**Heavy-lift FPV quadcopter, 22-inch class**

**Who and why**
- Field crews carry tools, line and supplies to places without road access. The pilot steers by a live picture from the nose.
- They need a carrier that travels in a car and that they can repair on site.

**Lift and power**
- Payload: 18 kg rated, 20 kg at most. Take-off mass: 34 kg at most.
- Empty craft without packs: under 7.5 kg.
- Two 12-cell packs, 44.4 V nominal and 50.4 V full, together up to 16 kg.
- Hover at 34 kg on no more than 7.1 kW.
- Full thrust at least 1.25 times the take-off weight, also on low packs.
- The structure bears a 2 g pull-up at 34 kg.

**Size**
- Propellers of the 22-inch class.
- Within 1,500 mm square with the propellers turning.
- Taken apart for the car, no piece longer than 650 mm.

**Use and service**
- Hex keys are enough to change a damaged arm or propeller.
- Both packs can be unplugged by hand while strapped on.
- Camera view adjustable from level to at least 35° up.
- Dry weather, -10 to 40 °C, with dust and dew.

**Must fit**
- 19 mm FPV cameras with M2 side threads.
- Boards with the 30.5 mm square M3 pattern.
- SMA video antennas.
- Payload racks held by M4 screws.

**Volume and cost**
- 300 craft a year.
- Factory cost aim: €2,000 without packs. Tooling has to pay back at this volume.
- Processes and suppliers are open.

The designer's answer:

**What 34 kg asks of each rotor**

Hover takes 34 × 9.81 / 4 = 83 N a rotor. The 2 g pull-up doubles that to 167 N, which is the design load of an arm. With 18 kg of payload and a 7.4 kg craft, 8.6 kg is left for packs.

A 559 mm disc has 0.245 m², so the ideal hover power is 83.4^1.5 / √(2 × 1.225 × 0.245) = 980 W. With a rotor efficiency of 0.77 and 0.85 for motor and controller, I expect 1.5 kW a rotor and 6.0 kW in all, inside the 7.1 kW.

**Layout and what loses**

The motors stand 550 mm from the centre. Each disc then starts 270 mm out, clear of the body's corners at about 222 mm, and the packs can stand higher than the propellers.

| Choice | Taken | Alternative | Why it loses |
|---|---|---|---|
| Arm length | 550 mm | 665 mm, which fills the 1,500 mm square | root moment up by a third (455 against 340 mm of lever) |
| Arm section | 30 mm square tube, 2 mm wall | flat bar 30 × 10 mm | 114 MPa against 30 MPa before drilling, with more material |
| Body | two flat 4 mm plates, 30 mm apart | moulded shell | a large tool for 300 a year |
| Frame sheet | phenolic laminate | carbon laminate | cost; it would be much stronger and stiffer |
| Speed controllers | on the arms | in the body | no rotor wash over the heat sinks, and long phase leads |
| Propeller | two separate blades | one piece | one damaged blade scraps it all |

**Arms that come off with two bolts**

Each tube lies between the body plates on two M5 bolts, 121 and 210 mm from the centre. Aluminium sleeves bonded through both walls take the clamping force, so the bolts can't crush the tube. They are anodised, since bare aluminium would corrode against the carbon in dew. The supply leads pass beside the sleeves to a keyed plug under a deck window.

The worst section is at the outer bolt: 167 N × 340 mm = 57 N m. With the 10.1 mm holes the tube has a section modulus of about 1,340 mm³, which gives 42 MPa. The hole's edge sees about twice that, 84 MPa, which is around the strength of phenolic laminate. At 7 GPa a phenolic arm would also bend about 11 mm. The tube is therefore woven carbon-epoxy, for which I reckon with 400 MPa and 50 GPa: nearly five times the strength it needs, and a bend of 11 × 7 / 50 = 1.5 mm.

The payload hangs from eight M4 press nuts in the body's ears, between the arm bolts, so its weight goes almost straight into the arms: 2 × 196 / 8 = 49 N each in the pull-up.

**Motor end and feet**

Two equal 5 mm plates lie on and under the tube. The motor's four M4 screws pass through both, with spacers between, so that the plates bend as one. Tabs tie the plates to two 4 mm cheeks, whose lower edges are the feet. One plate outline and one cheek outline each serve eight places.

**Torque and speed**

Direct drive suits this propeller. A 180 rpm/V winding on 44.4 V has a no-load speed of 7,990 rpm, and the controller holds 6,800 rpm at most.

| Per rotor | Needed (expected) | Available |
|---|---|---|
| Hover, 5,490 rpm | 1,280 W / 575 rad/s = 2.2 N m | 2.6 N m rated |
| Full throttle, 6,800 rpm | 3.4 N m | 4.4 N m peak |

At 6,800 rpm I expect 128 N a rotor, and 116 N on low packs. Both need a thrust stand. The upper ball bearing carries the thrust against a lip of the motor base. The lower one slides, and a wave washer preloads the pair with 30 N.

**Holding a blade that pulls 2.1 kN**

A blade of about 37 g with its centre of mass at 114 mm pulls 0.037 × 0.114 × 712² = 2.1 kN at full speed. Its eye has two walls of 5.5 × 12 mm, so the mean stress is 16 MPa. I expect a peak near 55 MPa at the bore, to be proved by a spin test.

The 8 mm pivot pin sits in both the hub and a clamp plate. Bending is then about 120 MPa; held at the hub alone it would be about 290 MPa. A squeezed rubber washer gives enough friction to hold the blade at rest, and the pull straightens it in flight.

**Materials and processes at 300 a year**

| Pieces | Material | Process and what it asks |
|---|---|---|
| Body plates, mount plates, cheeks | phenolic laminate | routed; inside radii of 1.6 mm, 0.9 mm at the camera, reliefs at the tabs |
| Arm tube | woven carbon-epoxy | sawn from stock tube, holes milled; carbide tools and dust extraction |
| Controller cage | aluminium 5052 | laser-cut and bent, 2 mm inside radius |
| Motor base, bell cap | aluminium 6061 | turned, then milled |
| Inner spacer | aluminium 6061 | turned |
| Shaft, pivot pin | 42CrMo4 | turned and ground |
| Flux ring | mild steel S235 | turned |
| Hub, clamp plate | aluminium 7075 | milled |
| Blades, 1,200 of each hand | PA6-GF30 | injection-moulded; 1° of draft at the eye, grooves to thin the neck |
| Liner, antenna mount, GPS holder | PA12 | powder-printed, no tool |
| Battery pads | foam | die-cut |
| Insulating sheet | PET | laser-cut |
| Power board, flight controller | FR4 | etched, assembled and coated |

The blades alone get moulds, because their number and their need for equal mass and pitch speak for them. Stators, magnets, bearings, controllers, camera, radio units and fasteners are bought.

**Current, cables and signals**

Hover draws 6,000 / 44.4 = 135 A, and I plan for 140 A. Full throttle should draw 265 A: 66 A an arm through 70 A plugs, and 133 A a pack through 160 A plugs. The battery plugs sit at the open sides of the body, within reach under strapped packs, and their contacts lie deep in wells because the other pack keeps them live.

The phase leads turn round the end of the mount plate inside the cheeks and leave through a grommet. GPS and receiver leads have slack, so they can be plugged in with the deck held up.

**Nose camera**

The camera hangs between two 2 mm cheeks. One screw on each side is the pivot; another runs in an arc slot that ends the tilt at 0 and 40°. Screws with a dry nylon patch lock again after each setting and keep adhesive off the ABS case.

**Assembly and service**

Motors, arms and propellers are built aside. The lower plate takes most of the electronics, the arms are slid on from outside, the deck with GPS and receiver closes the body, and the arm plugs go in through the windows. Propellers come last. To change an arm, take off the packs, pull its plug, undo two bolts and draw it out. To change a blade, undo the hub and pivot screws and lift the clamp plate. Thread lock is renewed each time.

**Check against the brief**

| Target | Verdict |
|---|---|
| Payload 18 kg, at most 20 kg, 34 kg at take-off | to be tested |
| Empty mass under 7.5 kg | to be tested; 7.0 kg of pieces and about 0.4 kg of leads make 7.4 kg |
| Packs of 16 kg | to be tested; the pads see 157 N / 7,400 mm² = 21 kPa, and 42 kPa in the pull-up |
| Two packs joined safely | missed; nothing stops a surge between packs of unequal charge |
| Hover within 7.1 kW at 44.4 V | to be tested; 6.0 kW expected |
| Thrust 1.25 times weight | to be tested; 4 × 116 / 334 = 1.39 expected on low packs |
| 2 g pull-up | to be tested; 84 MPa at the arm's worst hole, against about 400 MPa for its carbon tube; the stress in the phenolic plates, and how far their creep slackens the bolts, still have to be worked out |
| 22-inch class propellers | met, 559 mm |
| 1,500 mm square | met, 1,337 mm |
| Longest piece 650 mm | met, 560 mm (body, with the video antenna unscrewed) |
| Arm and propeller change with hex keys | met with 2.5 and 3 mm keys, and fresh thread lock |
| Packs unplugged by hand | met; the plugs' mouths are flush with the body's open sides |
| Camera from level to 35° | met, 40° |
| Dust, dew, -10 to 40 °C | to be tested; bearings are shielded and our own two boards coated, but the motors are open, and the bought speed controllers and GPS module must be ordered with a coating |
| Camera, board, antenna and rack fits | met: 19 mm between the cheeks with M2 holes, M3 holes 30.5 mm apart, an SMA jack, eight M4 nuts |
| €2,000, and tooling that pays back | not costed, and the blade moulds' payback over 2,400 blades a year isn't shown; both need quotes before release; flat routed parts, phenolic sheet, repeated outlines and printed small parts serve it, but the carbon tubes cost more than phenolic ones |

Weak spots that stay open:
- Full throttle stays barred until an arm passes a load test. The plates that hold it are phenolic laminate. If the plates fail in that test, the same outlines go to carbon laminate.
- The belly has only 13 mm of ground clearance, so a payload needs a line or a take-off stand. Neither is in the model yet. The buyer has to say whether crews can work that way; if not, the cheeks need longer feet.
- The propeller's speed limit depends on a controller setting. Without it, full packs would overspeed the blades. The flight controller therefore holds a second limit of 6,900 rpm, where a blade pulls 3% more than at 6,800: it cuts back the throttle by the speed each rotor reports. It must also refuse to arm without that report; this refusal isn't in the model yet. A run on full packs without propellers has to prove each limit on every craft.
- The arm plugs have only 4 A in hand at full throttle. The thrust stand has to show the true current; above 70 A they need larger contacts, and the arm's leads more copper.
- The packs are in parallel and must be plugged in at equal charge. An electronic switch in each pack's feed must join them only at nearly equal voltage and then stay closed in flight, and the motors must not start until both have closed, or one pack would carry the craft alone. The difference it may allow, its heat at 133 A and its room among the arm leads have to be worked out.
- The motor feed has no fuse, since a blown one would drop the craft.

For the buyer: the model that follows doesn't yet contain the switches in the pack feeds or the refusal to arm without speed reports. Both hold up its release, as do the load test of an arm and the spin test of a blade, because a burning pack, a broken arm or a thrown blade can injure the crew.

design.py (build123d, millimetres) builds the pieces and their assembly, and ends with product, the parts list, where each made piece names the folder of its shop programs. Its other words: bodies: what moves as one, the first standing still; joins: how the copies of a body hold; joints: a tree, each at 0 in the pose drawn; stops: copies that meet at the end of a range; cables: drawn only; order: each copy with the way it comes from, and how far; show: about six seconds of the product at work; carries: the load of its use; yearly: how many are made in a year; spec: the ratings, loads, sizes and flows of such a product; drives: what moves each axis; tools: tool points with their payload; balances: it walks, flies, swims or balances. Part 1 of 3:

FILE: design.py
"""22-inch heavy-lift FPV quadcopter. The nose points to -y; an arm is drawn along +x and turned into its place."""
import math
from bisect import bisect

from build123d import *


# ---- Layout
MOTOR_R = 550
ARM_ANGLES = (45, 135, 225, 315)
ARM_NAMES = ("rear left", "rear right", "front right", "front left")
ARM_SENSE = (1, -1, 1, -1)  # 1: anticlockwise from above
PROP_ANGLES = (87, 93, 91, 89)  # from the arm
CUTTER_R = 1.6  # least inside radius of the routed plates
FINE_R = 0.9  # the same at the camera cheeks
M2_HOLE, M3_HOLE, M4_HOLE, M5_HOLE = 2.2, 3.2, 4.2, 5.2
BOLT_HOLE = 5.1  # close on the arms' root bolts
LEAD_IN, EDGE = 0.5, 0.3
PRESS = 0.04  # interference of the press fits

# ---- Arm tube
TUBE, TUBE_WALL, TUBE_CORNER = 30, 2, 3
TUBE_FROM, TUBE_TO = 105, 515
TUBE_Z0 = 19
TUBE_Z1, TUBE_Z = TUBE_Z0 + TUBE, TUBE_Z0 + TUBE / 2
ROOT_BOLTS, MOUNT_BOLTS = (121, 210), (415, 456)
CAGE_SCREWS = (436, 488)  # cross standoffs through the tube
LEAD_HOLE_R, LEAD_HOLE_D, GROMMET_BORE, GROMMET_D, GROMMET_LIP = 364, 18, 14, 21, 2
# Metal sleeves are bonded through both walls and take the bolts' clamping force: 6 kN on each M5 holds the 2.1 kN of shear at a root by friction
ROOT_SLEEVE, MOUNT_SLEEVE, SLEEVE_BOND = (5.3, 10), (4.3, 8), 0.1  # bore, outside
LINER_FLANGE, LINER_SPIGOT, LINER_BORE = (29, 2), (25.7, 8), 23.2  # keeps the leads off the tube's sawn mouth; across, long

# ---- Body plates
BODY_T = 4
LOWER_Z, DECK_Z = TUBE_Z0 - BODY_T, TUBE_Z1 + BODY_T
BODY_HALF, SPINE_HALF = 128, 60
EAR_HALF, EAR_SHOULDER, EAR_TIP = 34, 194, 228
EAR_SLOT_Y, EAR_SLOT_W, EAR_SLOT, LOWER_EAR_SLOT = 19, 7, (143, 191), (143, 180)
NOSE_SHOULDER, NOSE_TIP, NOSE_NOTCH = -218, -266, -254
TAIL_SHOULDER, TAIL_TIP, TAIL_NOTCH = 214, 235, 222
STRAP_W, STRAP_X, SIDE_SLOT_X, SIDE_SLOT_HALF = 6, 47, 112, 58
NOSE_STRAP, TAIL_STRAP = (-197, -141), (132, 178)
WINDOW_X, WINDOW_W, WINDOW_L, WINDOW_CORNER = 51.5, 59, 88, 7
SPINE_SLOT_L, SPINE_SLOT_W = 118, 7
CHEVRON, CHEVRON_PITCH, CHEVRON_COUNT = [(8, -55), (31, -78), (31, -107), (8, -84)], 45, 3
VENT = [(8, 71), (21, 58), (33, 58), (33, 71)]
GPS_LEAD_HOLE = [(-15, 83), (15, 83), (0, 98)]
TAIL_WINDOW_Y, TAIL_WINDOW = 166, (20, 42)
NOSE_TIE_Y, NOSE_TIE_SLOT, NOSE_TIE_HOLES = -199, (13, 4), 20
NOSE_SLOT, NOSE_SLOT_W = (-247, -214), 9
RECEIVER_AT, RECEIVER_SCREWS, RECEIVER_SLOT = (29, 195), 32, (20, 6)
NOSE_HOLES = (40, -127)
STANDOFF_D = 6
TAIL_POST = (27, 227)
DECK_POSTS = [(side * x, y) for x, y in [(53, 209), (45, 122), (61, 100), (65, 65), (93, 0), (65, -65), (61, -100), (21, -235)] for side in (1, -1)]
TAIL_POSTS = [(side * TAIL_POST[0], TAIL_POST[1]) for side in (1, -1)]
EAR_POSTS = [(sx * 105, sy * 65) for sx in (1, -1) for sy in (1, -1)]
BODY_POSTS = DECK_POSTS + TAIL_POSTS + EAR_POSTS
# Press nuts for laminate: the knurled shank broaches its hole, and the load pulls on the head. Thread, hole, head
PAYLOAD_NUT, ROOT_NUT, NUT_SHANK, NUT_HEAD = (4, 6, 9), (5, 7, 11), 3.5, 2
PAYLOAD_NUT_AT = (189, 21.5)
STACK = 30.5  # the 30.5 mm square M3 pattern of FPV boards
PAD_T, PAD_CORNER = 5, 1
SHORT_PAD = [(14, 46), (44, 46), (59, 69), (29, 69)]
LONG_PAD = [(79, 75), (85, 48), (85, 16), (105, 4), (105, 58)]

# ---- Motor mount
MOUNT_T, CHEEK_T = 5, 4
MOUNT_FROM, MOUNT_TO, MOUNT_NOSE = 391, 643, 9
LOBE_FROM, LOBE_TO, LOBE_HALF, LOBE_RUN = 514, 592, 38, 22
TABS, TAB_L, TAB_OUT, TAB_PLAY = (433, 474, 633), 12.8, 3.5, 0.3
MOTOR_PCD, SHAFT_HOLE = 30, 16  # four M4 on a 30 mm circle
CHEEK_FROM, CHEEK_TO, CHEEK_H, HORN_H = 411, 659, 68, 80
WAIST_FROM, WAIST_TO, WAIST_PLAY = 510, 596, 0.1
CHEEK_POSTS = [(CAGE_SCREWS[0], TUBE_Z), (532, TUBE_Z), (637, 66), (650, 9)]
CHEEK_SPARE = [(CAGE_SCREWS[1], TUBE_Z), (518, TUBE_Z)]
PHASE_TURN_R = 650  # the motor's leads turn round the plate's end, inside the cheeks
PHASE_HOLE_R, PHASE_LIP = 590, 1  # a lead hole like the tube's; on the controller's side it has a grommet
CHEEK_Y = TUBE / 2 + CHEEK_T

# ---- Controller cage and speed controller
CAGE_R, CAGE_L, CAGE_W, CAGE_GAP, CAGE_T, CAGE_BEND, CAGE_Z = 461, 92, 37, 40, 2, 2, 35
CAGE_SLOTS, CAGE_PITCH, CAGE_SLOT, CAGE_SLOT_Y, CAGE_CORNER = 8, 10, (5, 20), -21, 1.5
CAGE_POSTS, CAGE_POST_D = [(-41.5, -32), (41.5, -32)], 5
CAGE_HOLE = 3.4
ESC_SCREWS = [(-25, -25), (5, -25)]
ESC_X, ESC_Y, ESC_BOARD, ESC_SINK = -9, -18.5, (60, 1.6, 35), (50, 12, 36)
BULLET, BULLET_D, BULLET_DEPTH, BULLET_L = 5.5, 7, 8, 14  # 5.5 mm bullet contacts of the three phases
BULLETS = [(ESC_X + ESC_BOARD[0] / 2 + 5, ESC_Y + 1 + ESC_BOARD[1] + BULLET_D / 2 - 0.3, z) for z in (8, -1, -10)]  # mouths of their sockets

# ---- Motor 6218, 24 slots, 28 poles
MOTOR_Z = TUBE_Z1 + MOUNT_T
MOTOR_KV, TOP_RPM = 180, 6800  # wound to reach the propeller's limit on 44.4 V; on full packs its controller holds it there
BELL_D, MOTOR_H = 70, 50
BASE_D, BASE_FOOT_D, BASE_FLANGE, BASE_HUB_D, BASE_H = 64, 56, 10, 39, 36
BASE_VENT_R, BASE_VENT_W, BASE_VENT_ARC, VENT_ANGLES = 23.5, 6, 28, (60, 120, 180, 240, 300)
LEAD_NOTCH_W, LEAD_NOTCH_R = 14, 20.5
BASE_THREAD, BASE_DRILL = 11, 14
BEARING_BORE, BEARING_D, BEARING_W, BEARING_RING = 10, 22, 6, 13.8  # 6900, shielded, C3 clearance
# The upper bearing is pressed against the lip and carries the thrust; the lower one slides, and a wave washer preloads both with 30 N
UPPER_SEAT, LOWER_SEAT, JOURNAL_D = BEARING_D - 0.015, BEARING_D + 0.01, BEARING_BORE - 0.01  # M7, H7, g6
CLIP_Z, CLIP_GROOVE, CLIP_SLOT, CLIP_T = 4, 23, 1.1, 1  # DIN 472 22 x 1
SHIM, WAVE, WAVE_H, WAVE_FREE = (16, 21.9, 0.5), (17.8, 21.6, 0.3), 1.2, 2.06  # bore, outside, thickness
BEARING_Z, LIP_D = (CLIP_Z + SHIM[2] + WAVE_H, 28.5), 19
SPACER_L = BEARING_Z[1] - BEARING_Z[0] - BEARING_W
STATOR_D, STATOR_H, STATOR_Z, STATOR_BORE, STATOR_YOKE, TEETH, TOOTH_W = 62, 18, 19, 34, 40, 24, 2.6
KEY_D, KEY_L, KEY_HOLE, KEY_OUT, KEY_Z = 2, 6, 1.98, 1.2, STATOR_Z + 3  # the stator is a bonded sliding fit, and this pin clocks its leads to the notch
COIL_FROM, COIL_TO, COIL_END = 20.4, 29.2, 3.5
AIR_GAP, MAGNETS, MAGNET_W, BOND = 0.4, 28, 6, 0.03
NOTCH_W, NOTCH_H = MAGNET_W + 0.1, 1.5  # notches in the cap's rim space the magnets; the bonded bell is balanced to G2.5 with putty in the ring's skirt
RING_BORE, RING_Z0, RING_Z1 = 66.8, 14, 41
CAP_Z0, CAP_T, CAP_BORE, CAP_BOSS, CAP_NOSE, CAP_EDGE = STATOR_Z + STATOR_H, 2.5, 63.6, 28, 13.6, 1
SHAFT_SEAT, COLLAR_D, COLLAR_H, COLLAR_SINK, PILOT_D, PILOT_H = 11, 14, 2, 0.2, 6, 5
INNER_SPACER = (10.2, 13)  # bore, outside
SHAFT_END = BEARING_Z[0] + 0.3  # short of the bearing's face, so that the end screw clamps both inner rings and the cap against the collar
SHAFT_THREAD, SHAFT_DRILL, RELIEF_W, RELIEF_D = 9, 12, 1.3, 10.5
LEAD_D, LEAD_Z, LEAD_R, LEAD_SLEEVE = 3.5, 6.5, 30, (28, 13, 5)

# ---- Folding propeller 22 x 8.2
PROP_D, PROP_PITCH = 559, 208
HUB_Z = MOTOR_Z + MOTOR_H
PIVOT_R, LUG_D, LUG_T = 24, 21, 12
HUB_T, HUB_END, HUB_WAIST, HUB_BOSS, CLAMP_T, CLAMP_WAIST = 8, 20, 18, 24, 4, 15
BLOCK_L, BLOCK_W, BLOCK_ROOT = 26, CLAMP_WAIST, 1
PROP_SCREWS, HEAD_HOLE, HEAD_SINK = 20, 6, 2
# A blade pulls 1.4 kN in hover and 2.1 kN at full throttle, through a bush onto a steel pin that is seated in both hub and clamp
PIN_SEAT, PIN_D, PIN_SINK, BUSH = 8, 7.98, 2, (8, 10, 10)  # H7, f7; the bush's bore, outside and length
LUG_BORE, LUG_LEAD = BUSH[1] - 0.03, 0.8  # reamed after moulding; depth of its lead-in
# It lies between two PTFE washers, pressed by a squeezed rubber one: their friction holds it at rest, and lets it swing straight as it spins
WASHER_BORE, WASHER_D, WASHER_T, RUBBER, SQUEEZE = 8.4, 18, 0.25, (8.4, 16, 1.5), 0.3
BLOCK_H = 2 * WASHER_T + LUG_T + RUBBER[2] - SQUEEZE
PIN_L = BLOCK_H + 2 * PIN_SINK
BLADE_Z = HUB_Z + HUB_T + WASHER_T + LUG_T / 2
BLADE_LAND, LUG_DRAFT, GATE_FLAT, FOLD = 0.8, 1, 10.3, 101
CORING, CORING_W, CORING_Z = [(-5.4, 6, 16), (0, 8.5, 23), (5.4, 6, 26)], 1.4, 1.2  # grooves under the neck (toward the leading edge, from, to) keep its walls mouldable
CORING_RUN_OUT, CORING_R = 15, 0.5  # from there their rounded floors run out at this angle, and leave no notch across the blade's pull
BLADE_ARCH = 0.04  # share of the chord by which a section is arched: its hollow underside lifts the full load at a low tip speed
# radius, leading edge, trailing edge, thickness, share of the helix angle, fullness of the section
# The thickness holds the blade's pitch against its lift up to full throttle
BLADE_ROWS = [(PIVOT_R, 9.4, -9.4, 11.6, 0, 1), (33, 9.5, -9.5, 11, 0.02, 1), (43, 10.5, -11.5, 8.2, 0.27, 0.8), (60, 14, -17, 5.8, 0.68, 0.25),
              (80, 17, -22, 5.2, 0.93, 0), (95, 18, -24, 5, 1, 0), (120, 18, -22, 4.6, 1, 0), (160, 17, -18, 3.8, 1, 0),
              (200, 15.5, -14.5, 3, 1, 0), (240, 13.5, -11, 2.2, 1, 0), (262, 12, -9.5, 1.7, 1, 0), (273, 10, -8, 1.4, 1, 0),
              (PROP_D / 2, 7, -6, 1.2, 1, 0)]
BLADE_STATIONS = 36

# ---- Nose camera, 19 mm micro size with M2 side threads
CAMERA_W, CAMERA_Y, CAMERA_TILT, CAMERA_STOP, LENS_D, LENS_OUT = 19, -270, 40, 6, 15, 18
NOSE_CHEEK_T, NOSE_CHEEK_FROM, NOSE_CHEEK_TO = 2, -297, -221
NOSE_TABS, NOSE_TAB_L = (-228, -242), 6

# ---- Tail
ANTENNA_AT, ANTENNA_LEAN, ANTENNA_L, ANTENNA_CAP, ANTENNA_STALK = (0, 224, 38), 45, 180, (36, 28, 18), 4.5
SMA_D, SMA_PITCH, SMA_HEX, SMA_HOLE, SMA_PAD = 6.35, 0.706, 8, 6.7, 3  # SMA, 1/4-36
SMA_FLANGE, SMA_POCKET, SMA_BOSS = 2, 8.3, 14  # a hexagon pocket behind the pad keeps the jack from turning
SLEEVE_D, SLEEVE_BORE, SLEEVE_H, PRONG_D = 11, 6.4, TUBE - 0.3, 7
DIPOLE_Y, DIPOLE_Z, DIPOLE_SPAN, DIPOLE_ROOT = 259, 25, 162, 3  # each whip is a whole sleeve dipole, half a wave long at 2.4 GHz
COAX_HOLE_X, COAX_HOLE_Z = 17, 23
GPS_Y, GPS_HOLDER, GPS_BOARD, GPS_PATCH, GPS_SEAT, GPS_SCREWS = 159, (54, 8), 50, 45, 6, 43
GPS_PILOT, GPS_HOLE = 1.7, 2.5  # for 2.2 mm tapping screws
VTX_Y, VTX, VTX_FINS, FAN, FAN_BORE, FAN_HUB = 165, (38, 58, 14), 6, (30, 10), 28.4, 15  # the fan blows down into the fins
RECEIVER = (40, 14, 8)

# ---- Electrics between the plates
PDB_Z, PDB_T, PDB_SIZE, PDB_CORNER, STACK_POST = TUBE_Z0 + 10, 2, (96, 64), 2, 4
PDB_TOP = PDB_Z + PDB_T
SHEET, SHEET_T, SHEET_CORNER, SHEET_HOLE = (104, 72), 0.5, 4, 6.5
# Two arm sockets face into each window; a finger has 16 mm on both sides of each plug
SOCKET_Y, SOCKET_FROM, SOCKET_TO, SOCKET_W, SOCKET_H, CONTACTS = 18, 26, PDB_SIZE[0] / 2, 22, 11, 10
PLUG_W, PLUG_TO, PLUG_DEPTH = 20, 65, 11
# a socket's legs (x, y, diameter): plus, minus, throttle, its return, and two anchors
SOCKET_LEGS, LEG_PLAY = [(31, CONTACTS / 2, 3.6), (31, -CONTACTS / 2, 3.6), (39, 1.5, 0.8), (39, -1.5, 0.8), (44, 8.5, 1.7), (44, -8.5, 1.7)], 0.3
# Each pack plugs in at an open side of the body, where a hand reaches it with the packs strapped on
BATTERY_PLUG, BATTERY_PINS, BATTERY_CONTACT, BATTERY_WELL = (28, 30, 16), 15, (9, 12), (11.5, 20)  # contact and well: across, long
BATTERY_LUG, BATTERY_SCREWS, BATTERY_LEAD = (8, 40), 33, 8
BATTERY_HOLE, BATTERY_PAD_X, REGULATOR_HOLE, REGULATOR_PAD = 6, 8, 1.8, (6, -28)
FC_T, FC_SIZE, FC_CORNER, FC_HOLE, DAMPER_LIP = 1.6, (44, 60), 1, 4.5, 2
FC_Z = PDB_TOP + STACK_POST + DAMPER_LIP
# sockets of the flight controller: place on its edge, and the way the mouth faces
FC_PORTS = {"arms": (22, 0, 0), "usb": (-22, 0, 180), "buzzer": (-11, -30, 270), "camera": (0, -30, 270), "supply": (12, -30, 270),
            "video": (-11, 30, 90), "gps": (0, 30, 90), "receiver": (12, 30, 90)}
PDB_PORT = 36  # x of the mouth of the power board's throttle socket
REGULATOR, REGULATOR_AT = (21, 30, 10), (26, -96)
BUZZER, BUZZER_AT = (16, 24, 13), (-26, -96)

UP = (Align.CENTER, Align.CENTER, Align.MIN)
DOWN = (Align.CENTER, Align.CENTER, Align.MAX)


# ================================================================ Sketch helpers
def turned(x, y, angle):
    c, s = math.cos(math.radians(angle)), math.sin(math.radians(angle))
    return x * c - y * s, x * s + y * c


def outline(corners, radius=0):
    """A flat outline through corners (x, y) or (x, y, radius), with its corners rounded."""
    points = [c[:2] for c in corners]
    if sum(a[0] * b[1] - a[1] * b[0] for a, b in zip(points, points[1:] + points[:1])) < 0:
        points.reverse()
    with BuildSketch(mode=Mode.PRIVATE) as flat:
        Polygon(*points, align=None)
        for corner in corners:
            if r := corner[2] if len(corner) > 2 else radius:
                fillet(flat.vertices().sort_by_distance((*corner[:2], 0))[0], r)
    return flat.sketch


def both_sides(corners):
    """The right half of an outline, completed about the y axis."""
    return corners + [(-c[0], *c[1:]) for c in corners[::-1]]


def square_pattern(pitch, y=0):
    return [(sx * pitch / 2, y + sy * pitch / 2) for sx, sy in ((1, 1), (-1, 1), (-1, -1), (1, -1))]


def tab_slot(length, width, relief):
    """A slot along x for a square tab, with cutter reliefs in its long sides."""
    with BuildSketch(mode=Mode.PRIVATE) as flat:
        Rectangle(length, width)
        with GridLocations(length - 2 * relief, width, 2, 2):
            Circle(relief)
    return flat.sketch


def section_of(corners):
    """A half section (radius, height) for a revolve about z."""
    return Plane.XZ * outline(corners)


# ================================================================ Body
def body_outline(bolt_hole):
    """Outline, strap slots and holes that both body plates share."""
    step = EAR_HALF * math.sqrt(2)
    ear = lambda angle: [(*turned(EAR_SHOULDER, EAR_HALF, angle), 8), (*turned(EAR_TIP, 0, angle), 14), (*turned(EAR_SHOULDER, -EAR_HALF, angle), 8)]
    inner = CAMERA_W / 2
    half = [(16, TAIL_NOTCH, 3), (21, TAIL_TIP, 2), (31, TAIL_TIP, 3), (SPINE_HALF, TAIL_SHOULDER, 5), (SPINE_HALF, SPINE_HALF + step, 7),
            *ear(45), (BODY_HALF, BODY_HALF - step, 8), (BODY_HALF, step - BODY_HALF, 8), *ear(-45),
            (SPINE_HALF, -SPINE_HALF - step, 7), (SPINE_HALF, NOSE_SHOULDER, 8), (inner + 3, NOSE_TIP, 1), (inner, NOSE_TIP, 1), (inner, NOSE_NOTCH, 4)]
    with BuildSketch(mode=Mode.PRIVATE) as flat:
        add(outline(both_sides(half)))
        for start, end in (NOSE_STRAP, TAIL_STRAP):
            with Locations(*[(side * STRAP_X, (start + end) / 2) for side in (1, -1)]):
                SlotOverall(end - start, STRAP_W, rotation=90, mode=Mode.SUBTRACT)
        with Locations(*[(side * (CAMERA_W + NOSE_CHEEK_T) / 2, y) for side in (1, -1) for y in NOSE_TABS]):
            add(tab_slot(NOSE_TAB_L + TAB_PLAY, NOSE_CHEEK_T + TAB_PLAY, FINE_R), rotation=90, mode=Mode.SUBTRACT)
        with Locations(*BODY_POSTS):
            Circle(M3_HOLE / 2, mode=Mode.SUBTRACT)
        with Locations(*[turned(r, 0, angle) for angle in ARM_ANGLES for r in ROOT_BOLTS]):
            Circle(bolt_hole / 2, mode=Mode.SUBTRACT)
    return flat.sketch


def ear_slots(start, end):
    with BuildSketch(mode=Mode.PRIVATE) as flat:
        with PolarLocations((start + end) / 2, 4, ARM_ANGLES[0]):
            with Locations((0, EAR_SLOT_Y), (0, -EAR_SLOT_Y)):
                SlotOverall(end - start, EAR_SLOT_W)
    return flat.sketch


def make_upper_plate():
    with BuildPart() as plate:
        with BuildSketch():
            add(body_outline(BOLT_HOLE))
            add(ear_slots(*EAR_SLOT), mode=Mode.SUBTRACT)
            with GridLocations(2 * WINDOW_X, 0, 2, 1):
                RectangleRounded(WINDOW_W, WINDOW_L, WINDOW_CORNER, mode=Mode.SUBTRACT)
            with GridLocations(2 * SIDE_SLOT_X, 0, 2, 1):
                SlotOverall(2 * SIDE_SLOT_HALF, STRAP_W, rotation=90, mode=Mode.SUBTRACT)
            SlotOverall(SPINE_SLOT_L, SPINE_SLOT_W, rotation=90, mode=Mode.SUBTRACT)
            for side in (1, -1):
                for k in range(CHEVRON_COUNT):
                    add(outline([(side * x, y - k * CHEVRON_PITCH) for x, y in CHEVRON], CUTTER_R), mode=Mode.SUBTRACT)
                add(outline([(side * x, y) for x, y in VENT], 2), mode=Mode.SUBTRACT)
                with Locations((side * RECEIVER_AT[0], RECEIVER_AT[1])):
                    RectangleRounded(*RECEIVER_SLOT, 2, mode=Mode.SUBTRACT)
                    with GridLocations(RECEIVER_SCREWS, 0, 2, 1):
                        Circle(M3_HOLE / 2, mode=Mode.SUBTRACT)
                with Locations((side * NOSE_HOLES[0], NOSE_HOLES[1])):
                    Circle(M3_HOLE / 2, mode=Mode.SUBTRACT)
            add(outline(GPS_LEAD_HOLE, CUTTER_R), mode=Mode.SUBTRACT)
            with Locations((0, TAIL_WINDOW_Y)):
                RectangleRounded(*TAIL_WINDOW, 7, mode=Mode.SUBTRACT)
            with Locations((0, NOSE_TIE_Y)):
                SlotOverall(*NOSE_TIE_SLOT, mode=Mode.SUBTRACT)
                with GridLocations(NOSE_TIE_HOLES, 0, 2, 1):
                    Circle(GPS_HOLE / 2, mode=Mode.SUBTRACT)
            with Locations((0, sum(NOSE_SLOT) / 2)):
                SlotOverall(NOSE_SLOT[1] - NOSE_SLOT[0], NOSE_SLOT_W, rotation=90, mode=Mode.SUBTRACT)
            with Locations(*square_pattern(GPS_SCREWS, GPS_Y)):
                Circle(GPS_HOLE / 2, mode=Mode.SUBTRACT)
        extrude(amount=BODY_T)
    return plate.part


PAYLOAD_NUTS = [turned(PAYLOAD_NUT_AT[0], side * PAYLOAD_NUT_AT[1], angle) for angle in ARM_ANGLES for side in (1, -1)]
BATTERY_HOLES = [(sx * (BODY_HALF - BATTERY_PLUG[0] + BATTERY_LUG[0] / 2), sy * BATTERY_SCREWS / 2) for sx in (1, -1) for sy in (1, -1)]


def make_lower_plate():
    with BuildPart() as plate:
        with BuildSketch():
            add(body_outline(ROOT_NUT[1]))
            add(ear_slots(*LOWER_EAR_SLOT), mode=Mode.SUBTRACT)
            with GridLocations(2 * SIDE_SLOT_X, SIDE_SLOT_HALF + 4, 2, 2):
                SlotOverall(SIDE_SLOT_HALF - 4, STRAP_W, rotation=90, mode=Mode.SUBTRACT)
            with Locations(*square_pattern(STACK), *square_pattern(STACK, VTX_Y), *BATTERY_HOLES):
                Circle(M3_HOLE / 2, mode=Mode.SUBTRACT)
            with Locations(*square_pattern(GPS_SCREWS, GPS_Y)):  # a driver's way to the GPS holder's screws
                Circle(M5_HOLE / 2, mode=Mode.SUBTRACT)
            with Locations(*PAYLOAD_NUTS):
                Circle(PAYLOAD_NUT[1] / 2, mode=Mode.SUBTRACT)
        extrude(amount=BODY_T)
    return plate.part


def make_pad(corners):
    with BuildPart() as pad:
        extrude(outline(corners, PAD_CORNER), amount=PAD_T, dir=(0, 0, 1))
    return pad.part


def make_short_pad():
    return make_pad(SHORT_PAD)


def make_long_pad():
    return make_pad(LONG_PAD)


def make_camera_cheek():
    """Flat, x along the craft from the camera's pivot, y up."""
    front, back, half, notch = NOSE_CHEEK_FROM - CAMERA_Y, NOSE_CHEEK_TO - CAMERA_Y, TUBE / 2, NOSE_TIP - 2 - CAMERA_Y
    side = [(back, half, 1), (notch, half, FINE_R), (notch - 4, half + BODY_T, 2), (front + 9, half + BODY_T, 4), (front, half - 6, 4)]
    with BuildPart() as cheek:
        with BuildSketch():
            add(outline(side + [(x, -y, r) for x, y, r in side[::-1]]))
            with Locations(*[(y - CAMERA_Y, 0) for y in NOSE_TABS]):
                Rectangle(NOSE_TAB_L, TUBE + 2 * BODY_T)
                with GridLocations(NOSE_TAB_L + 2 * FINE_R, TUBE, 2, 2):
                    Circle(FINE_R, mode=Mode.SUBTRACT)
            Circle(M2_HOLE / 2, mode=Mode.SUBTRACT)
            shy = math.degrees((M2_HOLE - 2) / 2 / CAMERA_STOP)  # the slot's ends stop the screw at 0 and at full tilt
            SlotArc(Edge.make_circle(CAMERA_STOP, start_angle=shy - CAMERA_TILT, end_angle=-shy), M2_HOLE, mode=Mode.SUBTRACT)
            with Locations((sum(NOSE_TABS) / 2 - CAMERA_Y - 2, 0)):
                RectangleRounded(20, 14, 4, mode=Mode.SUBTRACT)
        extrude(amount=NOSE_CHEEK_T)
    return cheek.part


def antenna_plane():
    return Plane(ANTENNA_AT, x_dir=(1, 0, 0), z_dir=(0, *turned(1, 0, ANTENNA_LEAN)))


def make_antenna_mount():
    """Slides over the two tail standoffs; carries the SMA jack and both control antennas."""
    y, z, rise, inset = ANTENNA_AT[1], ANTENNA_AT[2], 10.5, SMA_PAD / math.sqrt(2)
    web = [(y - rise, z + rise), (y + rise, z - rise), (y + rise, TUBE_Z0), (y + rise - SMA_PAD, TUBE_Z0),
           (y + rise - SMA_PAD, z - rise + SMA_PAD - 2 * inset), (y - rise - inset, z + rise - inset)]
    with BuildPart() as mount:
        extrude(Plane.YZ * outline(web), amount=TAIL_POST[0] - 2, both=True)
        with Locations(*[(px, py, TUBE_Z0) for px, py in TAIL_POSTS]):
            Cylinder(SLEEVE_D / 2, SLEEVE_H, align=UP)
        with BuildSketch(Plane.XZ.offset(-TAIL_POST[1])):
            with Locations(*[(px, DIPOLE_Z) for px, _ in TAIL_POSTS]):
                RectangleRounded(PRONG_D, PRONG_D, 2)
        extrude(amount=TAIL_POST[1] - DIPOLE_Y - PRONG_D / 2)
        bore = [(0, 0), (SLEEVE_BORE / 2 + LEAD_IN, 0), (SLEEVE_BORE / 2, LEAD_IN), (SLEEVE_BORE / 2, TUBE), (0, TUBE)]
        for px, py in TAIL_POSTS:
            revolve(Pos(px, py, TUBE_Z0) * section_of(bore), Axis((px, py, 0), (0, 0, 1)), mode=Mode.SUBTRACT)
        with BuildSketch(antenna_plane().offset(-SMA_PAD - SMA_FLANGE)):
            Circle(SMA_BOSS / 2)
        extrude(amount=SMA_FLANGE + SMA_PAD / 2)
        with BuildSketch(antenna_plane().offset(-SMA_PAD)):
            RegularPolygon(SMA_POCKET / 2, 6, major_radius=False)
        extrude(amount=-SMA_FLANGE, mode=Mode.SUBTRACT)
        with Locations(antenna_plane()):
            Cylinder(SMA_HOLE / 2, 3 * SMA_PAD, mode=Mode.SUBTRACT)
        with Locations((0, DIPOLE_Y, DIPOLE_Z)):
            Cylinder(DIPOLE_ROOT / 2 + 0.15, DIPOLE_SPAN, rotation=(0, 90, 0), mode=Mode.SUBTRACT)
        with Locations(*[(side * COAX_HOLE_X, y + rise, COAX_HOLE_Z) for side in (1, -1)]):
            Cylinder(1.75, 3 * SMA_PAD, rotation=(90, 0, 0), mode=Mode.SUBTRACT)
    return mount.part


def make_gps_holder():
    size, height = GPS_HOLDER
    with BuildPart() as holder:
        with BuildSketch():
            RectangleRounded(size, size, 4)
            with Locations((0, -size / 2 - 2)):
                RectangleRounded(16, 12, 2)  # the lead's spout
        extrude(amount=height)
        with BuildSketch():
            with Locations((0, -size / 2 - 3)):
                RectangleRounded(size - 2, 10, 2)
        extrude(amount=2)
        with BuildSketch(Plane.XY.offset(GPS_SEAT)):
            RectangleRounded(GPS_BOARD + 0.6, GPS_BOARD + 0.6, 2.5)
        extrude(amount=height, mode=Mode.SUBTRACT)
        with BuildSketch(Plane.XY.offset(2)):  # room for the receiver's can
            RectangleRounded(44, 34, 3)
            RectangleRounded(34, 44, 3)
        extrude(amount=height, mode=Mode.SUBTRACT)
        with Locations((0, -size / 2 - 2, 2)):
            Box(10, 20, 4.4, align=UP, mode=Mode.SUBTRACT)
        with Locations(*square_pattern(GPS_SCREWS)):
            Cylinder(GPS_PILOT / 2, GPS_SEAT, align=UP, mode=Mode.SUBTRACT)
    return holder.part


# ================================================================ Arm
def make_arm_tube():
    """Along x at its distance from the craft's centre, about its own centre line."""
    with BuildPart() as tube:
        with BuildSketch(Plane.YZ.offset(TUBE_FROM)):
            RectangleRounded(TUBE, TUBE, TUBE_CORNER)
            RectangleRounded(TUBE - 2 * TUBE_WALL, TUBE - 2 * TUBE_WALL, TUBE_CORNER - TUBE_WALL, mode=Mode.SUBTRACT)
        extrude(amount=TUBE_TO - TUBE_FROM)
        for places, (_, d) in ((ROOT_BOLTS, ROOT_SLEEVE), (MOUNT_BOLTS, MOUNT_SLEEVE)):
            with Locations(*[(r, 0) for r in places]):
                Cylinder((d + SLEEVE_BOND) / 2, TUBE, mode=Mode.SUBTRACT)
        with Locations(*[(r, 0) for r in CAGE_SCREWS]):
            Cylinder((STANDOFF_D + SLEEVE_BOND) / 2, TUBE, rotation=(90, 0, 0), mode=Mode.SUBTRACT)
        with Locations((LEAD_HOLE_R, 0)):
            Cylinder(LEAD_HOLE_D / 2, TUBE, align=UP, mode=Mode.SUBTRACT)
    return tube.part


def make_tube_liner():
    """Its flange lies under z = 0, against the tube's end."""
    with BuildPart() as liner:
        for (across, length), way in ((LINER_FLANGE, -1), (LINER_SPIGOT, 1)):
            with BuildSketch():
                RectangleRounded(across, across, 2)
            extrude(amount=way * length)
        chamfer(liner.edges().group_by(Axis.Z)[-1], EDGE)
        with BuildSketch():
            RectangleRounded(LINER_BORE, LINER_BORE, 2)
        extrude(amount=LINER_SPIGOT[1], both=True, mode=Mode.SUBTRACT)
        fillet(liner.faces().sort_by(Axis.Z)[0].inner_wires()[0].edges(), 1.5)
    return liner.part


MOTOR_SCREWS = [turned(MOTOR_PCD / 2, 0, angle) for angle in ARM_ANGLES]


def vent_slots(angles):
    with BuildSketch(mode=Mode.PRIVATE) as flat:
        for angle in angles:
            SlotArc(Edge.make_circle(BASE_VENT_R, start_angle=angle - BASE_VENT_ARC / 2, end_angle=angle + BASE_VENT_ARC / 2), BASE_VENT_W)
    return flat.sketch


def make_mount_plate():
    """The same plate lies on the tube and under it. The motor's screws tie both together, so that the lower one's lobes pass the thrust to the cheeks."""
    half = TUBE / 2
    side = [(MOUNT_FROM, half - MOUNT_NOSE, 6), (MOUNT_FROM + MOUNT_NOSE, half, 8), (LOBE_FROM, half, 2), (LOBE_FROM + LOBE_RUN, LOBE_HALF, 24),
            (LOBE_TO - LOBE_RUN, LOBE_HALF, 24), (LOBE_TO, half, 2), (MOUNT_TO + 3, half, 3)]
    with BuildPart() as plate:
        with BuildSketch():
            add(outline(side + [(x, -y, r) for x, y, r in side[::-1]]))
            with Locations(*[(r, 0) for r in TABS]):
                Rectangle(TAB_L, TUBE + 2 * TAB_OUT)
                with GridLocations(TAB_L + 2 * CUTTER_R, TUBE, 2, 2):
                    Circle(CUTTER_R, mode=Mode.SUBTRACT)
            with Locations(*[(r, 0) for r in MOUNT_BOLTS]):
                Circle(M4_HOLE / 2, mode=Mode.SUBTRACT)
            with Locations((MOTOR_R, 0)):
                Circle(SHAFT_HOLE / 2, mode=Mode.SUBTRACT)
                add(vent_slots([a for a in VENT_ANGLES if a != 180]), mode=Mode.SUBTRACT)
                with Locations(*MOTOR_SCREWS):
                    Circle(M4_HOLE / 2, mode=Mode.SUBTRACT)
        extrude(amount=MOUNT_T)
    return plate.part


def make_mount_cheek():
    """Flat, x along the arm, y up from the floor. Its two straight lower edges are the feet."""
    low, high = TUBE_Z0 + WAIST_PLAY, TUBE_Z1 - WAIST_PLAY
    corners = [(CHEEK_FROM + 2, 0, 5), (WAIST_FROM - 13, 0, 8), (WAIST_FROM, low, 2), (WAIST_TO, low, 2), (WAIST_TO + 14, 0, 8), (CHEEK_TO - 8, 0, 5),
               (CHEEK_TO, 11, 5), (CHEEK_TO - 2, HORN_H - 16, 5), (CHEEK_TO - 15, HORN_H, 6), (CHEEK_TO - 30, HORN_H, 6), (WAIST_TO, high, 2),
               (WAIST_FROM, high, 2), (WAIST_FROM - 2, CHEEK_H, 3), (CHEEK_FROM, CHEEK_H, 4)]
    with BuildPart() as cheek:
        with BuildSketch():
            add(outline(corners))
            with Locations(*[(r, z) for r in TABS for z in (TUBE_Z0 - MOUNT_T / 2, TUBE_Z1 + MOUNT_T / 2)]):
                add(tab_slot(TAB_L + TAB_PLAY, MOUNT_T + TAB_PLAY, CUTTER_R), mode=Mode.SUBTRACT)
            with Locations(*CHEEK_POSTS, *CHEEK_SPARE):
                Circle(M3_HOLE / 2, mode=Mode.SUBTRACT)
            with Locations((PHASE_HOLE_R, TUBE_Z)):
                Circle(LEAD_HOLE_D / 2, mode=Mode.SUBTRACT)
        extrude(amount=CHEEK_T)
    return cheek.part


CAGE_SLOT_X = [(k - (CAGE_SLOTS - 1) / 2) * CAGE_PITCH for k in range(CAGE_SLOTS)]
CAGE_LOWER_SLOT_X = [x for x in CAGE_SLOT_X if x not in [s[0] for s in ESC_SCREWS]]
CAGE_HOLES = [(r - CAGE_R, TUBE_Z - CAGE_Z) for r in CAGE_SCREWS]


def make_controller_cage():
    """A channel that opens to -y; its back lies on y = 0."""
    outer = CAGE_GAP / 2 + CAGE_T
    with BuildPart() as cage:
        with BuildSketch(Plane.YZ):
            add(outline([(0, outer, CAGE_BEND + CAGE_T), (-CAGE_W, outer), (-CAGE_W, CAGE_GAP / 2), (-CAGE_T, CAGE_GAP / 2, CAGE_BEND),
                         (-CAGE_T, -CAGE_GAP / 2, CAGE_BEND), (-CAGE_W, -CAGE_GAP / 2), (-CAGE_W, -outer), (0, -outer, CAGE_BEND + CAGE_T)]))
        extrude(amount=CAGE_L / 2, both=True)
        fillet(cage.edges().filter_by(Axis.Z).group_by(Axis.Y)[0], CAGE_CORNER)
        for side, slots, holes in ((1, CAGE_SLOT_X, CAGE_POSTS), (-1, CAGE_LOWER_SLOT_X, CAGE_POSTS + ESC_SCREWS)):
            with BuildSketch():
                with Locations(*[(x, CAGE_SLOT_Y) for x in slots]):
                    RectangleRounded(*CAGE_SLOT, CAGE_CORNER)
                with Locations(*holes):
                    Circle(CAGE_HOLE / 2)
            extrude(amount=side * outer, mode=Mode.SUBTRACT)
        with BuildSketch(Plane.XZ):
            with Locations(*CAGE_HOLES):
                Circle(CAGE_HOLE / 2)
        extrude(amount=CAGE_T, mode=Mode.SUBTRACT)
    return cage.part


# ================================================================ Motor
def drill_point(d):
    return d / 2 / math.tan(math.radians(59))


def tapped_hole(d, core, thread, drilled):
    """A blind tapped hole that goes up from z = 0."""
    with BuildPart(mode=Mode.PRIVATE) as hole:
        revolve(section_of([(0, 0), (d / 2, 0), (d / 2, thread), (core / 2, thread), (core / 2, drilled), (0, drilled + drill_point(core))]), Axis.Z)
    return hole.part


def base_outside():
    seat, foot = (STATOR_BORE - BOND) / 2, (BASE_D - BASE_FOOT_D) / 2
    return [(BASE_FOOT_D / 2, 0), (BASE_D / 2, foot), (BASE_D / 2, BASE_FLANGE - LEAD_IN), (BASE_D / 2 - LEAD_IN, BASE_FLANGE), (BASE_HUB_D / 2, BASE_FLANGE),
            (BASE_HUB_D / 2, STATOR_Z), (seat, STATOR_Z), (seat, BASE_H - 1), (seat - LEAD_IN, BASE_H)]


def base_openings():
    """Five vents and the notch for the leads."""
    with BuildSketch(mode=Mode.PRIVATE) as flat:
        add(vent_slots(VENT_ANGLES))
        with Locations((LEAD_NOTCH_R, 0)):
            RectangleRounded(BASE_D / 2, LEAD_NOTCH_W, 3, align=(Align.MIN, Align.CENTER))
    return flat.sketch


def base_bore():
    """From the foot up, without the circlip's groove."""
    lower, upper, lip = LOWER_SEAT / 2, UPPER_SEAT / 2, BEARING_Z[1] + BEARING_W
    return [(lower + LEAD_IN, 0), (lower, LEAD_IN), (lower, BEARING_Z[1] - 1), (upper, BEARING_Z[1] - LEAD_IN), (upper, lip), (LIP_D / 2, lip), (LIP_D / 2, BASE_H)]


def make_motor_base():
    with BuildPart() as base:
        revolve(section_of(base_outside() + base_bore()[::-1]), Axis.Z)
        with Locations((0, 0, CLIP_Z)):
            Cylinder(CLIP_GROOVE / 2, CLIP_SLOT, align=DOWN, mode=Mode.SUBTRACT)
        with Locations((0, 0, KEY_Z)):
            Cylinder(KEY_HOLE / 2, STATOR_BORE, rotation=(0, -90, 0), align=UP, mode=Mode.SUBTRACT)
        extrude(base_openings(), amount=BASE_FLANGE, dir=(0, 0, 1), mode=Mode.SUBTRACT)
        with Locations(*MOTOR_SCREWS):
            add(tapped_hole(4, 3.3, BASE_THREAD, BASE_DRILL), mode=Mode.SUBTRACT)
    return base.part


def make_ring(bore, outside, length, edge):
    r, big = bore / 2, outside / 2
    with BuildPart() as ring:
        revolve(section_of([(r + edge, 0), (big - edge, 0), (big, edge), (big, length - edge), (big - edge, length), (r + edge, length), (r, length - edge), (r, edge)]), Axis.Z)
    return ring.part


def make_inner_spacer():
    return make_ring(*INNER_SPACER, SPACER_L, EDGE)


def make_flux_ring():
    return make_ring(RING_BORE, BELL_D, RING_Z1 - RING_Z0, EDGE)


def cap_outside():
    spigot, nose, rim = (RING_BORE + PRESS) / 2, BEARING_Z[1] + BEARING_W, CAP_Z0 - NOTCH_H
    return [(CAP_NOSE / 2, nose), (CAP_NOSE / 2, rim), (spigot - EDGE, rim), (spigot, rim + LEAD_IN), (spigot, RING_Z1), (BELL_D / 2 - EDGE, RING_Z1),
            (BELL_D / 2, RING_Z1 + EDGE), (BELL_D / 2, MOTOR_H - CAP_EDGE), (BELL_D / 2 - CAP_EDGE, MOTOR_H)]


def make_bell_cap():
    recess, floor, bore = COLLAR_D / 2 + 0.1, MOTOR_H - COLLAR_H, SHAFT_SEAT / 2
    inside = [(recess, MOTOR_H), (recess, floor), (bore + LEAD_IN, floor), (bore, floor - LEAD_IN), (bore, cap_outside()[0][1])]
    with BuildPart() as cap:
        revolve(section_of(cap_outside() + inside), Axis.Z)
        with BuildSketch(Plane.XY.offset(CAP_Z0)):
            Circle(CAP_BORE / 2)
            Circle(CAP_BOSS / 2, mode=Mode.SUBTRACT)
        extrude(amount=MOTOR_H - CAP_T - CAP_Z0, mode=Mode.SUBTRACT)
        with BuildSketch(Plane.XY.offset(CAP_Z0)):
            Circle(CAP_BORE / 2)
            Circle(CAP_NOSE / 2, mode=Mode.SUBTRACT)
            with PolarLocations(RING_BORE / 2, MAGNETS):
                Rectangle(NOTCH_W, NOTCH_W)
        extrude(amount=-NOTCH_H, mode=Mode.SUBTRACT)
        with GridLocations(PROP_SCREWS, 0, 2, 1):
            Cylinder(3 / 2, MOTOR_H, align=UP, mode=Mode.SUBTRACT)
    return cap.part


def shaft_outside(stock=0.0):
    """From the lower end up; stock is left on the journal and the seat for grinding."""
    journal, seat, pilot = JOURNAL_D / 2 + stock, (SHAFT_SEAT + PRESS) / 2 + stock, (PILOT_D - 0.04) / 2
    step, collar, face, top = BEARING_Z[1] + BEARING_W + 1, MOTOR_H - COLLAR_H, MOTOR_H - COLLAR_SINK, MOTOR_H + PILOT_H
    return [(journal - LEAD_IN, SHAFT_END), (journal, SHAFT_END + LEAD_IN), (journal, step), (seat, step + 1), (seat, collar), (COLLAR_D / 2, collar),
            (COLLAR_D / 2, face), (pilot, face), (pilot, top - LEAD_IN), (pilot - LEAD_IN, top)]


def make_motor_shaft():
    with BuildPart() as shaft:
        revolve(section_of([(0, SHAFT_END), *shaft_outside(), (0, MOTOR_H + PILOT_H)]), Axis.Z)
        with Locations((0, 0, MOTOR_H - COLLAR_H - RELIEF_W)):  # relief for the grinding wheel
            add(make_washer(RELIEF_D, COLLAR_D, RELIEF_W), mode=Mode.SUBTRACT)
        with Locations((0, 0, SHAFT_END)):
            add(tapped_hole(4, 3.3, SHAFT_THREAD, SHAFT_DRILL), mode=Mode.SUBTRACT)
    return shaft.part


def make_stator_core():
    shoe = STATOR_D / 2 - 1.5
    with BuildPart() as core:
        with BuildSketch(Plane.XY.offset(STATOR_Z)):
            Circle(STATOR_D / 2)
            Circle(shoe, mode=Mode.SUBTRACT)
            with PolarLocations(shoe, TEETH, 180 / TEETH):
                Rectangle(6, 1.8, mode=Mode.SUBTRACT)
            with PolarLocations((STATOR_YOKE / 2 + shoe) / 2, TEETH):
                Rectangle(shoe - STATOR_YOKE / 2 + 1, TOOTH_W)
            Circle(STATOR_YOKE / 2)
            Circle(STATOR_BORE / 2, mode=Mode.SUBTRACT)
            with Locations((-STATOR_BORE / 2, 0)):  # keyway
                Rectangle(2 * (KEY_OUT + 0.2), KEY_D + 0.1, mode=Mode.SUBTRACT)
        extrude(amount=STATOR_H)
        with Locations((0, 0, STATOR_Z)):
            Cone(STATOR_BORE / 2 + LEAD_IN, STATOR_BORE / 2, LEAD_IN, align=UP, mode=Mode.SUBTRACT)
    return core.part


def make_stator_winding():
    with BuildPart(mode=Mode.PRIVATE) as coil:
        for r in (COIL_FROM, COIL_TO):
            with BuildSketch(Plane.YZ.offset(r)):
                SlotOverall(STATOR_H + 2 * COIL_END, 2 * r * math.tan(math.pi / TEETH) - 0.5, rotation=90)
        loft()
        Box(STATOR_D, TOOTH_W, STATOR_H, mode=Mode.SUBTRACT)
    with BuildPart() as winding:
        with Locations((0, 0, STATOR_Z - COIL_END - 1)):  # the ring of links between the coils
            Cylinder(COIL_FROM + 3, 2, align=UP)
            Cylinder(COIL_FROM + 1, 2, align=UP, mode=Mode.SUBTRACT)
        with Locations((0, 0, STATOR_Z + STATOR_H / 2)):
            with PolarLocations(0, TEETH):
                add(coil.part)
        with Locations((COIL_FROM + 2, 0, LEAD_Z - LEAD_D)):  # sleeved ends of the three phases
            Box(LEAD_R - COIL_FROM - 2, LEAD_NOTCH_W - 2, STATOR_Z - COIL_END - LEAD_Z + LEAD_D - 0.3, align=(Align.MIN, Align.CENTER, Align.MIN))
    return winding.part


def make_lead_sleeve():
    """Shrunk over the three leads where they leave the motor."""
    length, width, height = LEAD_SLEEVE
    with BuildPart() as sleeve:
        with BuildSketch(across_x(LEAD_R, LEAD_Z)):
            SlotOverall(width, height)
        extrude(amount=length)
    return sleeve.part


def make_magnet():
    with BuildPart() as magnet:
        with BuildSketch():
            Circle(RING_BORE / 2 - BOND)
            Circle(STATOR_D / 2 + AIR_GAP, mode=Mode.SUBTRACT)
            Rectangle(RING_BORE, MAGNET_W, align=(Align.MIN, Align.CENTER), mode=Mode.INTERSECT)
        extrude(amount=STATOR_H)
    return magnet.part


def make_wave_washer():
    """Three waves, at its working height."""
    bore, outside, thick = WAVE
    wave, turns = (WAVE_H - thick) / 2, [math.radians(10 * k) for k in range(36)]
    rim = lambda r: Edge.make_spline([(r * math.cos(a), r * math.sin(a), wave + wave * math.cos(3 * a)) for a in turns], periodic=True)
    with BuildPart() as washer:
        extrude(Face.make_surface_from_curves(rim(bore / 2), rim(outside / 2)), amount=thick, dir=(0, 0, 1))
    return washer.part


def make_circlip():
    """DIN 472 22 x 1, as it sits in its groove."""
    outer, lug, band, eye, gap = CLIP_GROOVE / 2, 4.2, 2.5, 2, 5.1
    reach, across = outer - lug + eye, gap / 2 + eye
    turn = math.asin(across / reach)
    with BuildPart() as ring:
        with BuildSketch() as flat:
            Circle(outer + band)
            with Locations((0, -0.2 * band)):
                Circle(outer - 0.8 * band, mode=Mode.SUBTRACT)
            with Locations(Rot(0, 0, math.degrees(turn))):
                with Locations((-gap / 4, -outer)):
                    Rectangle(2 * eye + gap / 2, 2 * lug)
            mirror(about=Plane.YZ)
            Circle(outer, mode=Mode.INTERSECT)
            Rectangle(gap, 2 * outer, align=(Align.CENTER, Align.MAX), mode=Mode.SUBTRACT)
            fillet(flat.vertices(), 0.2 * band)
            with Locations(*[(side * across, -reach * math.cos(turn)) for side in (-1, 1)]):
                Circle(eye / 2, mode=Mode.SUBTRACT)
        extrude(amount=CLIP_T)
    return ring.part


# ================================================================ Propeller
def bar_outline(waist, boss=0):
    with BuildSketch(mode=Mode.PRIVATE) as flat:
        Rectangle(2 * PIVOT_R, waist)
        with GridLocations(2 * PIVOT_R, 0, 2, 1):
            Circle(HUB_END / 2)
        if boss:
            Circle(boss / 2)
        fillet(flat.vertices().filter_by(lambda v: abs(abs(v.Y) - waist / 2) < 0.01), 8)
    return flat.sketch


def block_outline():
    return outline(both_sides([(BLOCK_L / 2, BLOCK_W / 2), (BLOCK_L / 2, -BLOCK_W / 2)]), 1)

def pin_seat():
    """Down from z = 0, with its lead-in."""
    r = PIN_SEAT / 2
    with BuildPart(mode=Mode.PRIVATE) as seat:
        revolve(section_of([(0, 0), (r + EDGE, 0), (r, -EDGE), (r, -PIN_SINK), (0, -PIN_SINK)]), Axis.Z)
    return seat.part


def make_propeller_hub():
    height = HUB_T + BLOCK_H
    with BuildPart() as hub:
        extrude(bar_outline(HUB_WAIST, HUB_BOSS), amount=HUB_T)
        extrude(Pos(0, 0, HUB_T) * block_outline(), amount=BLOCK_H)
        fillet(hub.faces().filter_by(Axis.Z).sort_by(Axis.Z)[1].inner_wires()[0].edges(), BLOCK_ROOT)
        Cylinder(PILOT_D / 2, height, align=UP, mode=Mode.SUBTRACT)
        Cone(PILOT_D / 2 + EDGE, PILOT_D / 2, EDGE, align=UP, mode=Mode.SUBTRACT)
        with GridLocations(PROP_SCREWS, 0, 2, 1):
            Cylinder(M3_HOLE / 2, height, align=UP, mode=Mode.SUBTRACT)
        with Locations((-PIVOT_R, 0, HUB_T), (PIVOT_R, 0, HUB_T)):
            add(pin_seat(), mode=Mode.SUBTRACT)
            Cylinder(4 / 2, HUB_T, align=DOWN, mode=Mode.SUBTRACT)
    return hub.part


def make_blade_clamp():
    """Upside down: the pins' seats open upward."""
    with BuildPart() as clamp:
        with BuildSketch():
            add(bar_outline(CLAMP_WAIST))
            with GridLocations(PIVOT_R, 0, 3, 1):
                Circle(M4_HOLE / 2, mode=Mode.SUBTRACT)
            with GridLocations(PROP_SCREWS, 0, 2, 1):
                Circle(M3_HOLE / 2, mode=Mode.SUBTRACT)
        extrude(amount=CLAMP_T)
        with GridLocations(PROP_SCREWS, 0, 2, 1):
            Cylinder(HEAD_HOLE / 2, HEAD_SINK, align=UP, mode=Mode.SUBTRACT)
        with Locations((-PIVOT_R, 0, CLAMP_T), (PIVOT_R, 0, CLAMP_T)):
            add(pin_seat(), mode=Mode.SUBTRACT)
    return clamp.part


def make_pivot_pin():
    """The pivot screw passes through it and clamps it between the floors of both seats."""
    return make_ring(M4_HOLE, PIN_D, PIN_L, EDGE)


def blade_stations():
    """The blade's rows at even steps, on curves that never overshoot: x from the pivot, edges, thickness, slope, fullness."""
    radii = [row[0] for row in BLADE_ROWS]
    rates = [[(v - u) / (b[0] - a[0]) for u, v in zip(a, b)] for a, b in zip(BLADE_ROWS, BLADE_ROWS[1:])]
    slopes = [rates[0], *([2 * p * q / (p + q) if p * q > 0 else 0 for p, q in zip(a, b)] for a, b in zip(rates, rates[1:])), rates[-1]]
    stations = []
    for i in range(BLADE_STATIONS):
        r = radii[0] + (radii[-1] - radii[0]) * i / (BLADE_STATIONS - 1)
        k = min(bisect(radii, r), len(radii) - 1) - 1
        h = radii[k + 1] - radii[k]
        t = (r - radii[k]) / h
        _, lead, trail, thick, share, full = [(1 + 2 * t) * (1 - t) ** 2 * a + t * (1 - t) ** 2 * h * p + t * t * (3 - 2 * t) * b + t * t * (t - 1) * h * q
                                              for a, b, p, q in zip(BLADE_ROWS[k], BLADE_ROWS[k + 1], slopes[k], slopes[k + 1])]
        stations.append((r - PIVOT_R, lead, trail, thick, math.tan(share * math.atan(PROP_PITCH / (2 * math.pi * r))), full))
    return stations


def blade_line(y, lead, trail, slope, full):
    """Height of the arch that runs inside a section from land to land."""
    return y * slope + 4 * BLADE_ARCH * (1 - full) * (lead - y) * (y - trail) / (lead - trail)


def blade_section(x, lead, trail, thick, slope, full, sense):
    """An aerofoil with a hollow underside, which fills out to a rounded bar at the root. Both edges keep a land"""
    steps = [(1 - math.cos(math.pi * k / 12)) / 2 for k in range(13)]
    foil = lambda s: 10 * (0.2969 * math.sqrt(s) - 0.126 * s - 0.3516 * s ** 2 + 0.2843 * s ** 3 - 0.1036 * s ** 4)
    depth = lambda s: (thick - BLADE_LAND) * ((1 - full) * foil(s) + full * math.sqrt(1 - (2 * s - 1) ** 4))
    above = 0.85 - 0.35 * full
    back, face = ([Vector(x, sense * (y := lead + (trail - lead) * s), blade_line(y, lead, trail, slope, full) + side * (BLADE_LAND / 2 + share * depth(s))) for s in steps]
                  for side, share in ((1, above), (-1, 1 - above)))
    spline = lambda points: Edge.make_spline(points, parameters=list(range(len(points))))
    return Face(Wire([spline(back), Edge.make_line(back[-1], face[-1]), spline(face[::-1]), Edge.make_line(face[0], back[0])]))


def blade_coring(sense):
    """The mould's ribs, which form the grooves."""
    depth = CORING_Z + LUG_T / 2 + 1
    run = depth / math.tan(math.radians(CORING_RUN_OUT))
    with BuildPart(mode=Mode.PRIVATE) as ribs:
        for y, start, end in CORING:
            with BuildPart() as rib:
                with BuildSketch(Plane.XY.offset(CORING_Z)):
                    with Locations((start, sense * y)):
                        SlotOverall(end + 2 * run - start, CORING_W, align=(Align.MIN, Align.CENTER))
                extrude(amount=-depth, taper=-2)
                split(bisect_by=Plane((end, 0, CORING_Z), z_dir=(depth, 0, run)), keep=Keep.BOTTOM)
                floor = rib.faces().filter_by(lambda face: face.normal_at().Z > 0.5)
                fillet(floor.edges().filter_by(Axis.Y, reverse=True), CORING_R)
    return ribs.part


def lug_bore():
    """The bush's seat, with a lead-in from below."""
    r, half = LUG_BORE / 2, LUG_T / 2
    with BuildPart(mode=Mode.PRIVATE) as bore:
        revolve(section_of([(0, -half), (r + EDGE, -half), (r, LUG_LEAD - half), (r, half), (0, half)]), Axis.Z)
    return bore.part


def make_blade(sense):
    """Along x from its pivot; sense 1 turns anticlockwise."""
    lean = LUG_T / 2 * math.tan(math.radians(LUG_DRAFT))
    with BuildPart() as blade:
        loft([blade_section(*station, sense) for station in blade_stations()])
        revolve(section_of([(0, -LUG_T / 2), (LUG_D / 2 - lean, -LUG_T / 2), (LUG_D / 2, 0), (LUG_D / 2 - lean, LUG_T / 2), (0, LUG_T / 2)]), Axis((0, 0, 0), (0, 0, 1)))
        add(lug_bore(), mode=Mode.SUBTRACT)
        add(blade_coring(sense), mode=Mode.SUBTRACT)
        flat = [(-GATE_FLAT, 0), (2 * lean - GATE_FLAT, LUG_T), (-LUG_D, 0), (2 * lean - GATE_FLAT, -LUG_T)]  # for the gate
        extrude(Plane.XZ * outline(flat), amount=LUG_D, both=True, mode=Mode.SUBTRACT)
    return blade.part


def make_anticlockwise_blade():
    return make_blade(1)


def make_clockwise_blade():
    return make_blade(-1)


# ================================================================ Boards
ARM_SIDES = [1 if angle % 180 < 90 else -1 for angle in ARM_ANGLES]  # 1: the arm's window lies clockwise of it
SOCKETS = [Rot(0, 0, angle - 45 * side) * Pos(0, side * SOCKET_Y, PDB_TOP) for angle, side in zip(ARM_ANGLES, ARM_SIDES)]
SOCKET_HOLES = [[(tuple((socket * Pos(x, y)).position)[:2], d + LEG_PLAY) for x, y, d in SOCKET_LEGS] for socket in SOCKETS]
BATTERY_PADS = [[(sx * BATTERY_PAD_X, sy * BATTERY_PINS / 2) for sy in (1, -1)] for sx in (1, -1)]  # plus, minus
REGULATOR_PADS = [(side * REGULATOR_PAD[0], REGULATOR_PAD[1]) for side in (1, -1)]


def make_power_board():
    with BuildPart() as board:
        with BuildSketch():
            RectangleRounded(*PDB_SIZE, PDB_CORNER)
            for places, d in ((square_pattern(STACK), M3_HOLE), (sum(BATTERY_PADS, []), BATTERY_HOLE), (REGULATOR_PADS, REGULATOR_HOLE)):
                with Locations(*places):
                    Circle(d / 2, mode=Mode.SUBTRACT)
            for at, d in sum(SOCKET_HOLES, []):
                with Locations(at):
                    Circle(d / 2, mode=Mode.SUBTRACT)
        extrude(amount=PDB_T)
    return board.part


def make_insulating_sheet():
    with BuildPart() as sheet:
        with BuildSketch():
            RectangleRounded(*SHEET, SHEET_CORNER)
            with Locations(*square_pattern(STACK)):
                Circle(SHEET_HOLE / 2, mode=Mode.SUBTRACT)
        extrude(amount=SHEET_T)
    return sheet.part


def make_flight_controller():
    with BuildPart() as board:
        with BuildSketch():
            RectangleRounded(*FC_SIZE, FC_CORNER)
            with Locations(*square_pattern(STACK)):
                Circle(FC_HOLE / 2, mode=Mode.SUBTRACT)
        extrude(amount=FC_T)
    return board.part


# ================================================================ Bought units
def make_esc_heat_sink():
    """In the cage's coordinates, standing on its lower flange."""
    length, depth, height = ESC_SINK
    with BuildPart() as sink:
        with BuildSketch(Plane.YZ.offset(ESC_X)):
            with Locations((ESC_Y, -CAGE_GAP / 2)):
                Rectangle(depth, height, align=(Align.MAX, Align.MIN))
            with Locations(*[(ESC_Y - 3, 8 - CAGE_GAP / 2 + 4 * k) for k in range(7)]):
                Rectangle(depth, 2.6, align=(Align.MAX, Align.MIN), mode=Mode.SUBTRACT)
        extrude(amount=length / 2, both=True)
        with Locations(*[(x, y, -CAGE_GAP / 2) for x, y in ESC_SCREWS]):
            Cylinder(3 / 2, 7, align=UP, mode=Mode.SUBTRACT)
    return sink.part


def make_esc_board():
    length, thick, height = ESC_BOARD
    with BuildPart() as board:
        with Locations((ESC_X, ESC_Y + 1, -1)):
            Box(length, thick, height, align=(Align.CENTER, Align.MIN, Align.CENTER))
        with BuildSketch(Plane.XZ.offset(-ESC_Y)):  # twelve power transistors, against the sink
            with Locations((ESC_X, -1)):
                with GridLocations(11.5, 11, 4, 3):
                    Rectangle(10, 9)
        extrude(amount=-1)
        with Locations(*[(ESC_X - 8, ESC_Y + 1 + thick + 4.9, z) for z in (-12, -1, 10)]):  # low-resistance capacitors
            Cylinder(5, 25, rotation=(0, 90, 0))
        with Locations((ESC_X + 16, ESC_Y + 1 + thick, -1)):  # processor
            Box(7, 1.2, 7, align=(Align.CENTER, Align.MIN, Align.CENTER))
        with Locations(*[Pos(*mouth) * Rot(0, 90, 0) for mouth in BULLETS]):
            Cylinder(BULLET_D / 2, BULLET_L, align=DOWN)
            Cylinder(BULLET / 2, BULLET_DEPTH + 0.5, align=DOWN, mode=Mode.SUBTRACT)
    return board.part


def make_phase_plug():
    """Its sprung pin points to -z."""
    pin = (BULLET + PRESS) / 2
    with BuildPart() as plug:
        revolve(section_of([(0, -BULLET_DEPTH), (pin - LEAD_IN, -BULLET_DEPTH), (pin, 1 - BULLET_DEPTH), (pin, 0), (BULLET_D / 2, 0), (BULLET_D / 2, BULLET_L - 4),
                            (LEAD_D / 2 + 0.5, BULLET_L), (0, BULLET_L)]), Axis.Z)
    return plug.part
